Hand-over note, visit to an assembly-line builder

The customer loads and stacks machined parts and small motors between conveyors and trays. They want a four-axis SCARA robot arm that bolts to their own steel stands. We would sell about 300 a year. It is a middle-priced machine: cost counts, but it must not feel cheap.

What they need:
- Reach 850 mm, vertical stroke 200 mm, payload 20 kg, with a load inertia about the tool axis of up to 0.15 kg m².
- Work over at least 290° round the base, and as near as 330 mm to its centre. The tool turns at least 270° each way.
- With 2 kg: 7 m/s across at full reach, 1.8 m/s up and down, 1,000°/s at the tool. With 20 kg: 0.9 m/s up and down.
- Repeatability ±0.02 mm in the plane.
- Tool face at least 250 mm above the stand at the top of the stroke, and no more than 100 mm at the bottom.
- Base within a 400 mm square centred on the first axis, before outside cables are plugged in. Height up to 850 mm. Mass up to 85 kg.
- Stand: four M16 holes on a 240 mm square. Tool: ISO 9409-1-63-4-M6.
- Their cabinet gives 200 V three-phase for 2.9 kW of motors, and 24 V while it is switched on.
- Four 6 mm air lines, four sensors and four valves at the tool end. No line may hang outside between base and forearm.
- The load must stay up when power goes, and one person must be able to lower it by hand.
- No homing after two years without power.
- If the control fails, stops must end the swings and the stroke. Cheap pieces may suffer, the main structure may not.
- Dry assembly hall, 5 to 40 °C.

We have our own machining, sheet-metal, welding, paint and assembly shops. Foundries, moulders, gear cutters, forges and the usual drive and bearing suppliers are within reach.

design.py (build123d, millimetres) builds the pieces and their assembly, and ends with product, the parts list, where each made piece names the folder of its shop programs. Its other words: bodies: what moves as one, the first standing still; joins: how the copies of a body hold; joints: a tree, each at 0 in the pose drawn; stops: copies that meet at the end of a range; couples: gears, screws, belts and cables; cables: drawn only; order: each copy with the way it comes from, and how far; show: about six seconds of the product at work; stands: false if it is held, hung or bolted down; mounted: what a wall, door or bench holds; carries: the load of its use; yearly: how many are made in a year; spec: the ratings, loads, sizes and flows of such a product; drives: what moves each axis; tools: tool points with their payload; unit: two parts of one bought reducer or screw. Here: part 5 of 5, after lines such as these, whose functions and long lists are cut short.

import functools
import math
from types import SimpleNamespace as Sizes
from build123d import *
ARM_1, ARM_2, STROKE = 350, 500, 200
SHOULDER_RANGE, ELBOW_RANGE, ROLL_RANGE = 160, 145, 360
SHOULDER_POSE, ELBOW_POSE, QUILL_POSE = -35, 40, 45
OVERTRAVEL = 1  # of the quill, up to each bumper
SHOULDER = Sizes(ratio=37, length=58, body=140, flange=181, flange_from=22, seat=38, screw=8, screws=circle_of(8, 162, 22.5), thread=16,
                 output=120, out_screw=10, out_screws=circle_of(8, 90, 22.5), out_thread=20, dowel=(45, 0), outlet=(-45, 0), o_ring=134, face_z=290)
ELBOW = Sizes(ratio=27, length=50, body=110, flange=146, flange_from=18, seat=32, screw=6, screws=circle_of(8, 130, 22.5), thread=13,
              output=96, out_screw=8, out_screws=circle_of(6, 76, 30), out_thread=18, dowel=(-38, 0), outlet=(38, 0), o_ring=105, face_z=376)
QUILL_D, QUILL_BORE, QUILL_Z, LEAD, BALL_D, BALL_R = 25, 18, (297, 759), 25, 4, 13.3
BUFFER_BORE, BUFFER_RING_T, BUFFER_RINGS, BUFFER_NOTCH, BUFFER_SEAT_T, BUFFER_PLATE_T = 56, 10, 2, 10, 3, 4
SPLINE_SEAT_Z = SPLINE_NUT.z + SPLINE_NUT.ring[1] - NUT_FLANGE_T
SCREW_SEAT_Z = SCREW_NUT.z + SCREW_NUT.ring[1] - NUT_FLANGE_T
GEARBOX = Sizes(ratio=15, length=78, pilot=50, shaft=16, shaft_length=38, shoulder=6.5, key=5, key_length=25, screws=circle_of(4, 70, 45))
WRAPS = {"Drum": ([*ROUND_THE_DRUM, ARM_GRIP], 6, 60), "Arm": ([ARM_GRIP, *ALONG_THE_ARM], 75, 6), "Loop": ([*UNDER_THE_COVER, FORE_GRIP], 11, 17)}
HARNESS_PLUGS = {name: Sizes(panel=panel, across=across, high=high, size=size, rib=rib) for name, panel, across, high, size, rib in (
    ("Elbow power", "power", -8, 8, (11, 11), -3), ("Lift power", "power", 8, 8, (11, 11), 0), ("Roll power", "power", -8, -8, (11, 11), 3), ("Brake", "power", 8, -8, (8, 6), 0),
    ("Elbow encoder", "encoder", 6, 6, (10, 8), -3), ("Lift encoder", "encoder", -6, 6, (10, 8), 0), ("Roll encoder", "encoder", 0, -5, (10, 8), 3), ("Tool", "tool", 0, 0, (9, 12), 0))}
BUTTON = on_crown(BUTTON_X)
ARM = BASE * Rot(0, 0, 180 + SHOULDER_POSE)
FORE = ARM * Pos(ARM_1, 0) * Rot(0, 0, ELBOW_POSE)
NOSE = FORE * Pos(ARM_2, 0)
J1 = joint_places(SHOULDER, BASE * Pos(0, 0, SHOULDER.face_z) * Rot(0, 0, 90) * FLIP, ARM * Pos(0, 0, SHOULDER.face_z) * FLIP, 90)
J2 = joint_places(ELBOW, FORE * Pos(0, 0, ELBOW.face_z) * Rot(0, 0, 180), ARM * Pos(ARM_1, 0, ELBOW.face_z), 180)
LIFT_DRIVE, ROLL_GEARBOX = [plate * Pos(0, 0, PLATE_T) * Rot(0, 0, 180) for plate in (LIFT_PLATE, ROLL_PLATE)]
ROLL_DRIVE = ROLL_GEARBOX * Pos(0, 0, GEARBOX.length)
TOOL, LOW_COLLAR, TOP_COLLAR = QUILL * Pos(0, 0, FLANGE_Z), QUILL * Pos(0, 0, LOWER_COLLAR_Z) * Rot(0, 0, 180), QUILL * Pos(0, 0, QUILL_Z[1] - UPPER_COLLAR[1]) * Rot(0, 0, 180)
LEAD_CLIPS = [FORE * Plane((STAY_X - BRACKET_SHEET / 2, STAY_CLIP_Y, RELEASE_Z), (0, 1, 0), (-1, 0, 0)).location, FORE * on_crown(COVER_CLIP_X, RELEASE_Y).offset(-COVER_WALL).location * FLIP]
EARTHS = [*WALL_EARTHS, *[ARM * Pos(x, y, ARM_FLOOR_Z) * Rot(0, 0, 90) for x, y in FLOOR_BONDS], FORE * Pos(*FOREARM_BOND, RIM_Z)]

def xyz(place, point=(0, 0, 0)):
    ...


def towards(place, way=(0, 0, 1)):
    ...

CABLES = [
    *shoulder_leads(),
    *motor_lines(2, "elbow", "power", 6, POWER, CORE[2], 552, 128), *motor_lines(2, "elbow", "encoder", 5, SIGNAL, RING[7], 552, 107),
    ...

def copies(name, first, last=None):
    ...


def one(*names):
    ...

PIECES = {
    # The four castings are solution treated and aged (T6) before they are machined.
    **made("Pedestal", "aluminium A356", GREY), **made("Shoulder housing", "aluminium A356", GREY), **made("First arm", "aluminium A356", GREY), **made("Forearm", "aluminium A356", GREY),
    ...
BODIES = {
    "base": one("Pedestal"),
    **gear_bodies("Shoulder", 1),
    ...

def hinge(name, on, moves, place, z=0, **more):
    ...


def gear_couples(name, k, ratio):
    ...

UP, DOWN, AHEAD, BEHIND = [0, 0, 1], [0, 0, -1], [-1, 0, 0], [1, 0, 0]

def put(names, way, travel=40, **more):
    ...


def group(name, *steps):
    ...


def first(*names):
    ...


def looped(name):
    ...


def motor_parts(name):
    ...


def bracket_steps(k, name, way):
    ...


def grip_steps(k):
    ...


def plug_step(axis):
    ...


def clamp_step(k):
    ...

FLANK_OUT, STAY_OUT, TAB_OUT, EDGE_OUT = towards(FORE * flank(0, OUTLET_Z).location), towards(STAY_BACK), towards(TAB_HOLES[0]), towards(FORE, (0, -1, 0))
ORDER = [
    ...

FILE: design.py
    put("@forearm", UP, 50), put(copies("Elbow output washer", 1, 6), DOWN, 120), put(copies("Elbow output screw", 1, 6), DOWN, 120), put("Grease outlet plug-2", DOWN, 120),
    *bracket_steps(3, "Loop bracket-1", UP),
    put(one("Spline nut", "Spline nut bearing"), UP, 120), put(copies("Nut screw", 1, 6), UP, 80), put("Roll pulley-1", UP, 60), put(copies("Roll pulley screw", 1, 6), UP, 50),
    group("roll drive", first(*one("Roll gearbox case", "Roll gearbox input", "Roll gearbox output")), put("Roll plate-1", DOWN, 60), put(copies("Gearbox screw", 1, 4), DOWN),
          put("Gearbox key-1", towards(ROLL_GEARBOX, (1, 0, 0)), 15), put("Roll drive pulley-1", DOWN), put("Shaft washer-4", DOWN), put("Shaft screw-4", DOWN),
          group("roll motor", first(*motor_parts("Roll")), put("Roll key-1", towards(ROLL_DRIVE, (1, 0, 0)), 15)), put("@roll motor", UP), put(copies("Roll motor screw", 1, 4), UP)),
    put("@roll drive", UP, 70), looped("Roll belt-1"), put(copies("Plate washer", 5, 8), UP), put(copies("Plate screw", 5, 8), UP),
    group("quill", first(*one("Quill shaft", "Screw nut", "Screw nut bearing")), put("Nut bracket-1", DOWN, 220), put("Buffer seat-1", UP, 260), put(copies("Buffer seat screw", 1, 6), UP),
          *[put(name, UP, 260) for name in copies("Quill buffer", 1, BUFFER_RINGS) + ["Buffer plate-1"]], put("Lift pulley-1", DOWN, 200), put(copies("Lift pulley screw", 1, 6), DOWN), looped("Lift belt-1")),
    put("@quill", UP, 240), put(copies("Nut bracket screw", 1, 4), UP, 60),
    group("lift drive", first(*motor_parts("Lift")), put("Lift plate-1", DOWN, 60), put(copies("Lift motor screw", 1, 4), UP), put("Motor key-3", towards(LIFT_DRIVE, (1, 0, 0)), 15),
          put("Lift drive pulley-1", DOWN), put("Shaft washer-3", DOWN), put("Shaft screw-3", DOWN)),
    put("@lift drive", UP, 60), put(copies("Plate washer", 1, 4), UP), put(copies("Plate screw", 1, 4), UP),  # each plate is jacked off to its belt's tension before it is screwed tight
    group("lower collar", first("Lower collar-1"), put("Bumper-1", UP)), put("@lower collar", DOWN, 100), clamp_step(2),
    put("Tool flange-1", DOWN, 50), clamp_step(3), clamp_step(4), put("Flange set screw-1", towards(TOOL, (-1, 0, 0))), put("Upper collar-1", UP), clamp_step(1),
    group("stay", first("Cover stay-1"), put(copies("Clinch nut", 1, 2), [-v for v in TAB_OUT], 10), put(copies("Clinch standoff", 1, 4), [-v for v in STAY_OUT], 15),
          put(copies("Cover cushion", 1, 2), TAB_OUT, 10), put(copies("Edge clip", 1, 2) + one("Small edge clip", "Edge guard"), EDGE_OUT, 15), put("Lead clip-1", STAY_OUT, 15)),
    put("@stay", UP, 300), put(copies("Stay screw", 1, 2), UP), put("Brake board-1", STAY_OUT), put(copies("Board screw", 3, 6), STAY_OUT, 20),
    plug_step(2), plug_step(3), plug_step(4),
    put(copies("Box standoff", 1, 4), BEHIND, 70), *[put(f"Earth {part}-{k}", towards(place), 100) for k, place in enumerate(EARTHS, 1) for part in ("terminal", "washer", "screw")],
    *grip_steps(1), *grip_steps(2), *grip_steps(3), {"put": [f"{name} wrap-1" for name in WRAPS], "in_place": "wound"}, put("Bracket edge clip-1", EDGE_OUT, 15),
    # The plugs are mated outside, with the box laid beside the pedestal, and go in through the hatch; the box's earth wire is screwed on then.
    {"put": [f"{name} harness plug-1" for name in HARNESS_PLUGS], "path": [[0, 0, 60], [35, 0, 0], [0, 55, 0], [130, 0, 0]]},
    group("connector box", first("Connector box-1"), put("Earth stud-1", BEHIND), put("Earth terminal-7", AHEAD, 70), put("Earth washer-7", AHEAD, 70), put("Earth nut-1", AHEAD, 70),
          put(one("Power connector", "Encoder connector", "Tool connector"), BEHIND),
          put("Power connector nut-1", AHEAD, 70), put("Encoder connector nut-1", AHEAD, 70), put("Tool connector nut-1", AHEAD, 70)),
    put("@connector box", BEHIND, 70), put(copies("Box screw", 1, 4), BEHIND),
    put("Air block-1", BEHIND), put(copies("Air block screw", 1, 4), BEHIND), *[put(name, BEHIND) for name in copies("Air union", 1, 4)],
    put("Battery plate-1", AHEAD, 60), put("Lead bush-1", AHEAD, 60), put(copies("Board standoff", 1, 2), AHEAD, 60), put("Battery board-1", AHEAD, 60), put(copies("Board screw", 1, 2), AHEAD, 60),
    put("Battery pad-1", AHEAD, 60), put("Battery pack-1", AHEAD, 60), put("Battery strap-1", AHEAD, 60), put(copies("Strap screw", 1, 2), AHEAD, 60),
    put("Battery cover-1", AHEAD, 60), put(copies("Battery cover screw", 1, 4), AHEAD, 60),
    put("Lid gasket-1", UP), put("Shoulder lid-1", UP), put(copies("Lid screw", 1, 6), UP), put("Elbow lid-1", DOWN), put(copies("Lid screw", 7, 10), DOWN),
    group("cover", first("Cover-1"), put("Quill sleeve-1", DOWN, 200), put(one("Release switch", "Release button"), towards(FORE * BUTTON.location), 50), put("Release switch nut-1", towards(FORE * BUTTON.location, (0, 0, -1))),
          put("Lead clip-2", towards(LEAD_CLIPS[1])), put("Edge trim-1", DOWN, 20)),
    put("@cover", UP, 300), put(copies("Cover screw", 1, 2), TAB_OUT, 20),
]

product = {
    "name": "Four-axis SCARA robot, 850 mm reach, 20 kg",
    "yearly": 300,
    "pieces": PIECES,
    "bodies": BODIES,
    "joins": [
        *[[name, "Pedestal-1", "press"] for name in one("Dowel", "Diamond pin")], *[[name, "First arm-1", "press"] for name in copies("Diamond pin", 2, 3)],
        *[[f"Tube liner-{k}", f"Cable tube-{(k + 1) // 2}", "press"] for k in (1, 2, 3, 4)],
        *[[name, "Forearm-1", "press"] for name in copies("Jack post", 1, 2)], ["Earth stud-1", "Connector box-1", "press"], ["Lead bush-1", "Pedestal-1", "press"],
        *[[tie, *join] for k, hold in enumerate(one("Harness bracket", "Harness saddle", "Loop bracket"), 1)
          for tie in copies("Cable tie", 2 * k - 1, 2 * k) for join in ((hold, "tie"), (f"Harness grommet-{k}", "clamp"))],
        # The seals are sold 0.3 oversize; the outer rings are a push fit in H7, so that they can float
        *[[f"{part}-{k}", casting, "press"] for k, casting in ((1, "Shoulder housing-1"), (2, "Forearm-1")) for part in ("Lip seal", "Bearing outer ring")],
        *[[f"Bearing inner ring-{k}", f"Centre gear-{k}", "press"] for k in (1, 2)],
        # The plugs are pushed in and held by their own latches
        *[[f"Motor {kind} plug-{k}", f"{axis} {part}-1", "press"] for kind, part in (("power", "motor stator"), ("encoder", "encoder")) for k, axis in enumerate(("Shoulder", "Elbow", "Lift", "Roll"), 1)],
        ["Motor brake plug-1", "Lift brake-1", "press"], ["Motor brake plug-2", "Roll brake-1", "press"],
        *[[name, "Cover stay-1", "clamp"] for name in copies("Edge clip", 1, 2) + one("Small edge clip", "Edge guard")], ["Bracket edge clip-1", "Loop bracket-1", "clamp"],
        ["Lead clip-1", "Cover stay-1", "glue"], ["Lead clip-2", "Cover-1", "glue"],
        *[[name, stop, "glue"] for pad, stop in (("Stop pad", "Shoulder stop-1"), ("Elbow stop pad", "Elbow stop-1")) for name in copies(pad, 1, 2)],
        ["Warning label-1", "Forearm-1", "glue"], ["Quill sleeve-1", "Cover-1", "glue"], ["Battery pad-1", "Battery plate-1", "glue"], ["Bumper-1", "Lower collar-1", "glue"],
        ["Quill buffer-1", "Buffer seat-1", "glue"], ["Quill buffer-2", "Quill buffer-1", "glue"], ["Buffer plate-1", "Quill buffer-2", "glue"],
        *[[name, "Cover stay-1", "press"] for name in copies("Clinch nut", 1, 2) + copies("Clinch standoff", 1, 4)],
        *[[name, "Cover stay-1", "glue"] for name in copies("Cover cushion", 1, 2)],
        *[[name, "Quill shaft-1", "clamp"] for name in one("Upper collar", "Lower collar", "Tool flange")],
    ],
    "joints": [
        hinge("shoulder", "base", "arm", ARM, SHOULDER.face_z, range=[-SHOULDER_RANGE - SHOULDER_POSE, SHOULDER_RANGE - SHOULDER_POSE]),
        hinge("shoulder input", "base", "shoulder input", J1.gear), hinge("shoulder rotor", "base", "shoulder rotor", J1.rotor),
        hinge("elbow", "arm", "forearm", FORE, ELBOW.face_z, range=[-ELBOW_RANGE - ELBOW_POSE, ELBOW_RANGE - ELBOW_POSE]),
        hinge("elbow input", "forearm", "elbow input", J2.gear), hinge("elbow rotor", "forearm", "elbow rotor", J2.rotor),
        hinge("roll", "forearm", "spline nut", NOSE, SPLINE_SEAT_Z, range=[-ROLL_RANGE, ROLL_RANGE]),
        hinge("roll shaft", "forearm", "roll shaft", ROLL_GEARBOX), hinge("roll rotor", "forearm", "roll rotor", ROLL_DRIVE),
        {"name": "lift", "type": "slide", "on": "spline nut", "moves": "quill", "at": xyz(NOSE, (0, 0, SPLINE_SEAT_Z)), "axis": UP, "range": [-STROKE - OVERTRAVEL, OVERTRAVEL]},
        hinge("screw nut", "forearm", "screw nut", NOSE, SCREW_SEAT_Z), hinge("lift rotor", "forearm", "lift rotor", LIFT_DRIVE),
        {"name": "brake release", "type": "slide", "on": "forearm", "moves": "release button", "at": xyz(FORE * BUTTON.location, (0, 0, 2)), "axis": towards(FORE * BUTTON.location, (0, 0, -1)), "range": [0, 2.5]},
    ],
    # The controller ends the swings; their padded stops meet only beyond that, at 164 and 146 degrees.
    "stops": [{"joint": "lift", "at": -STROKE - OVERTRAVEL, "between": ["Upper collar-1", "Buffer plate-1"]}, {"joint": "lift", "at": OVERTRAVEL, "between": ["Bumper-1", "Spline nut-1"]}],
    "couples": [
        *gear_couples("Shoulder", 1, -SHOULDER.ratio), *gear_couples("Elbow", 2, ELBOW.ratio),
        {"follows": "roll shaft", "drive": "roll", "between": one("Roll drive pulley", "Roll pulley"), "belt": "Roll belt-1"},
        {"follows": "roll rotor", "drive": "roll shaft", "ratio": GEARBOX.ratio, "between": one("Roll gearbox input", "Roll gearbox output"), "unit": True},
        # The screw nut also turns with the roll, one to one, or the quill would screw up and down
        {"follows": "screw nut", "drive": "lift", "ratio": -360 / LEAD, "between": one("Screw nut", "Quill shaft"), "unit": True},
        {"follows": "lift rotor", "drive": "screw nut", "between": one("Lift drive pulley", "Lift pulley"), "belt": "Lift belt-1"},
    ],
    # The speeds hold for 2 kg. The controller lowers them with the payload that is set: with 20 kg the elbow runs at 300 degrees a second and the lift at
    # 1000 mm/s (28 J), which the drive stops in 20 mm and the brake alone in 90. The lift's ramps are 20 m/s2 with 2 kg and 10 with 20 kg, so even
    # with nothing but the brake, 20 ms late, no more than 41 J reach the buffer.
    # With more than 5 kg, and the quill more than 20 mm down, both swings keep to 180 degrees a second, at half their ramps. Every move of both ends from the same side, so that the gears' play stays closed.
    "drives": [  # motor torque x ratio x efficiency (0.8 cycloidal, 0.9 screw, 0.87 planetary and belt), or the reducer's rating if that is less
        {"joint": "shoulder", "by": one("Shoulder motor stator", "Shoulder motor rotor"), "rated": 229, "peak": 660, "speed": 300, "brake": False},
        {"joint": "elbow", "by": one("Elbow motor stator", "Elbow motor rotor"), "rated": 98, "peak": 245, "speed": 420, "brake": False},
        {"joint": "lift", "by": one("Lift motor stator", "Lift motor rotor"), "rated": 540, "peak": 1600, "speed": 2050, "brake": True, "with": "roll"},
        {"joint": "roll", "by": one("Roll motor stator", "Roll motor rotor"), "rated": 22, "peak": 44, "speed": 1200, "brake": True},  # the controller's limit: 1080 N in the belt, 31 N m at the gearbox
    ],
    "tools": [{"on": "Tool flange-1", "at": xyz(TOOL), "payload_kg": 20}],
    "cables": CABLES,
    "order": ORDER,
    "show": [
        {"move": {"shoulder": -45, "elbow": 35}, "seconds": 1},
        {"move": {"lift": -190}, "seconds": 0.5}, {"move": {"lift": 0}, "seconds": 0.5},
        {"move": {"shoulder": 120, "elbow": -115, "roll": 180}, "seconds": 1.8},
        {"move": {"lift": -190}, "seconds": 0.5}, {"move": {"roll": -180}, "seconds": 0.7}, {"move": {"lift": 0}, "seconds": 0.5},
        {"move": {"shoulder": 0, "elbow": 0, "roll": 0}, "seconds": 1.5},
    ],
    "carries": [{"on": ["Tool flange-1"], "newtons": 196}],
    "stands": False,
    "mounted": ["Pedestal-1", *copies("Floor bolt", 1, 4)],
    "spec": {"grams": 76000, "volts": 200, "watts": 2900, "mates": [["Pedestal-1", "holes 240"], ["Tool flange-1", "PCD 63"]]},
}
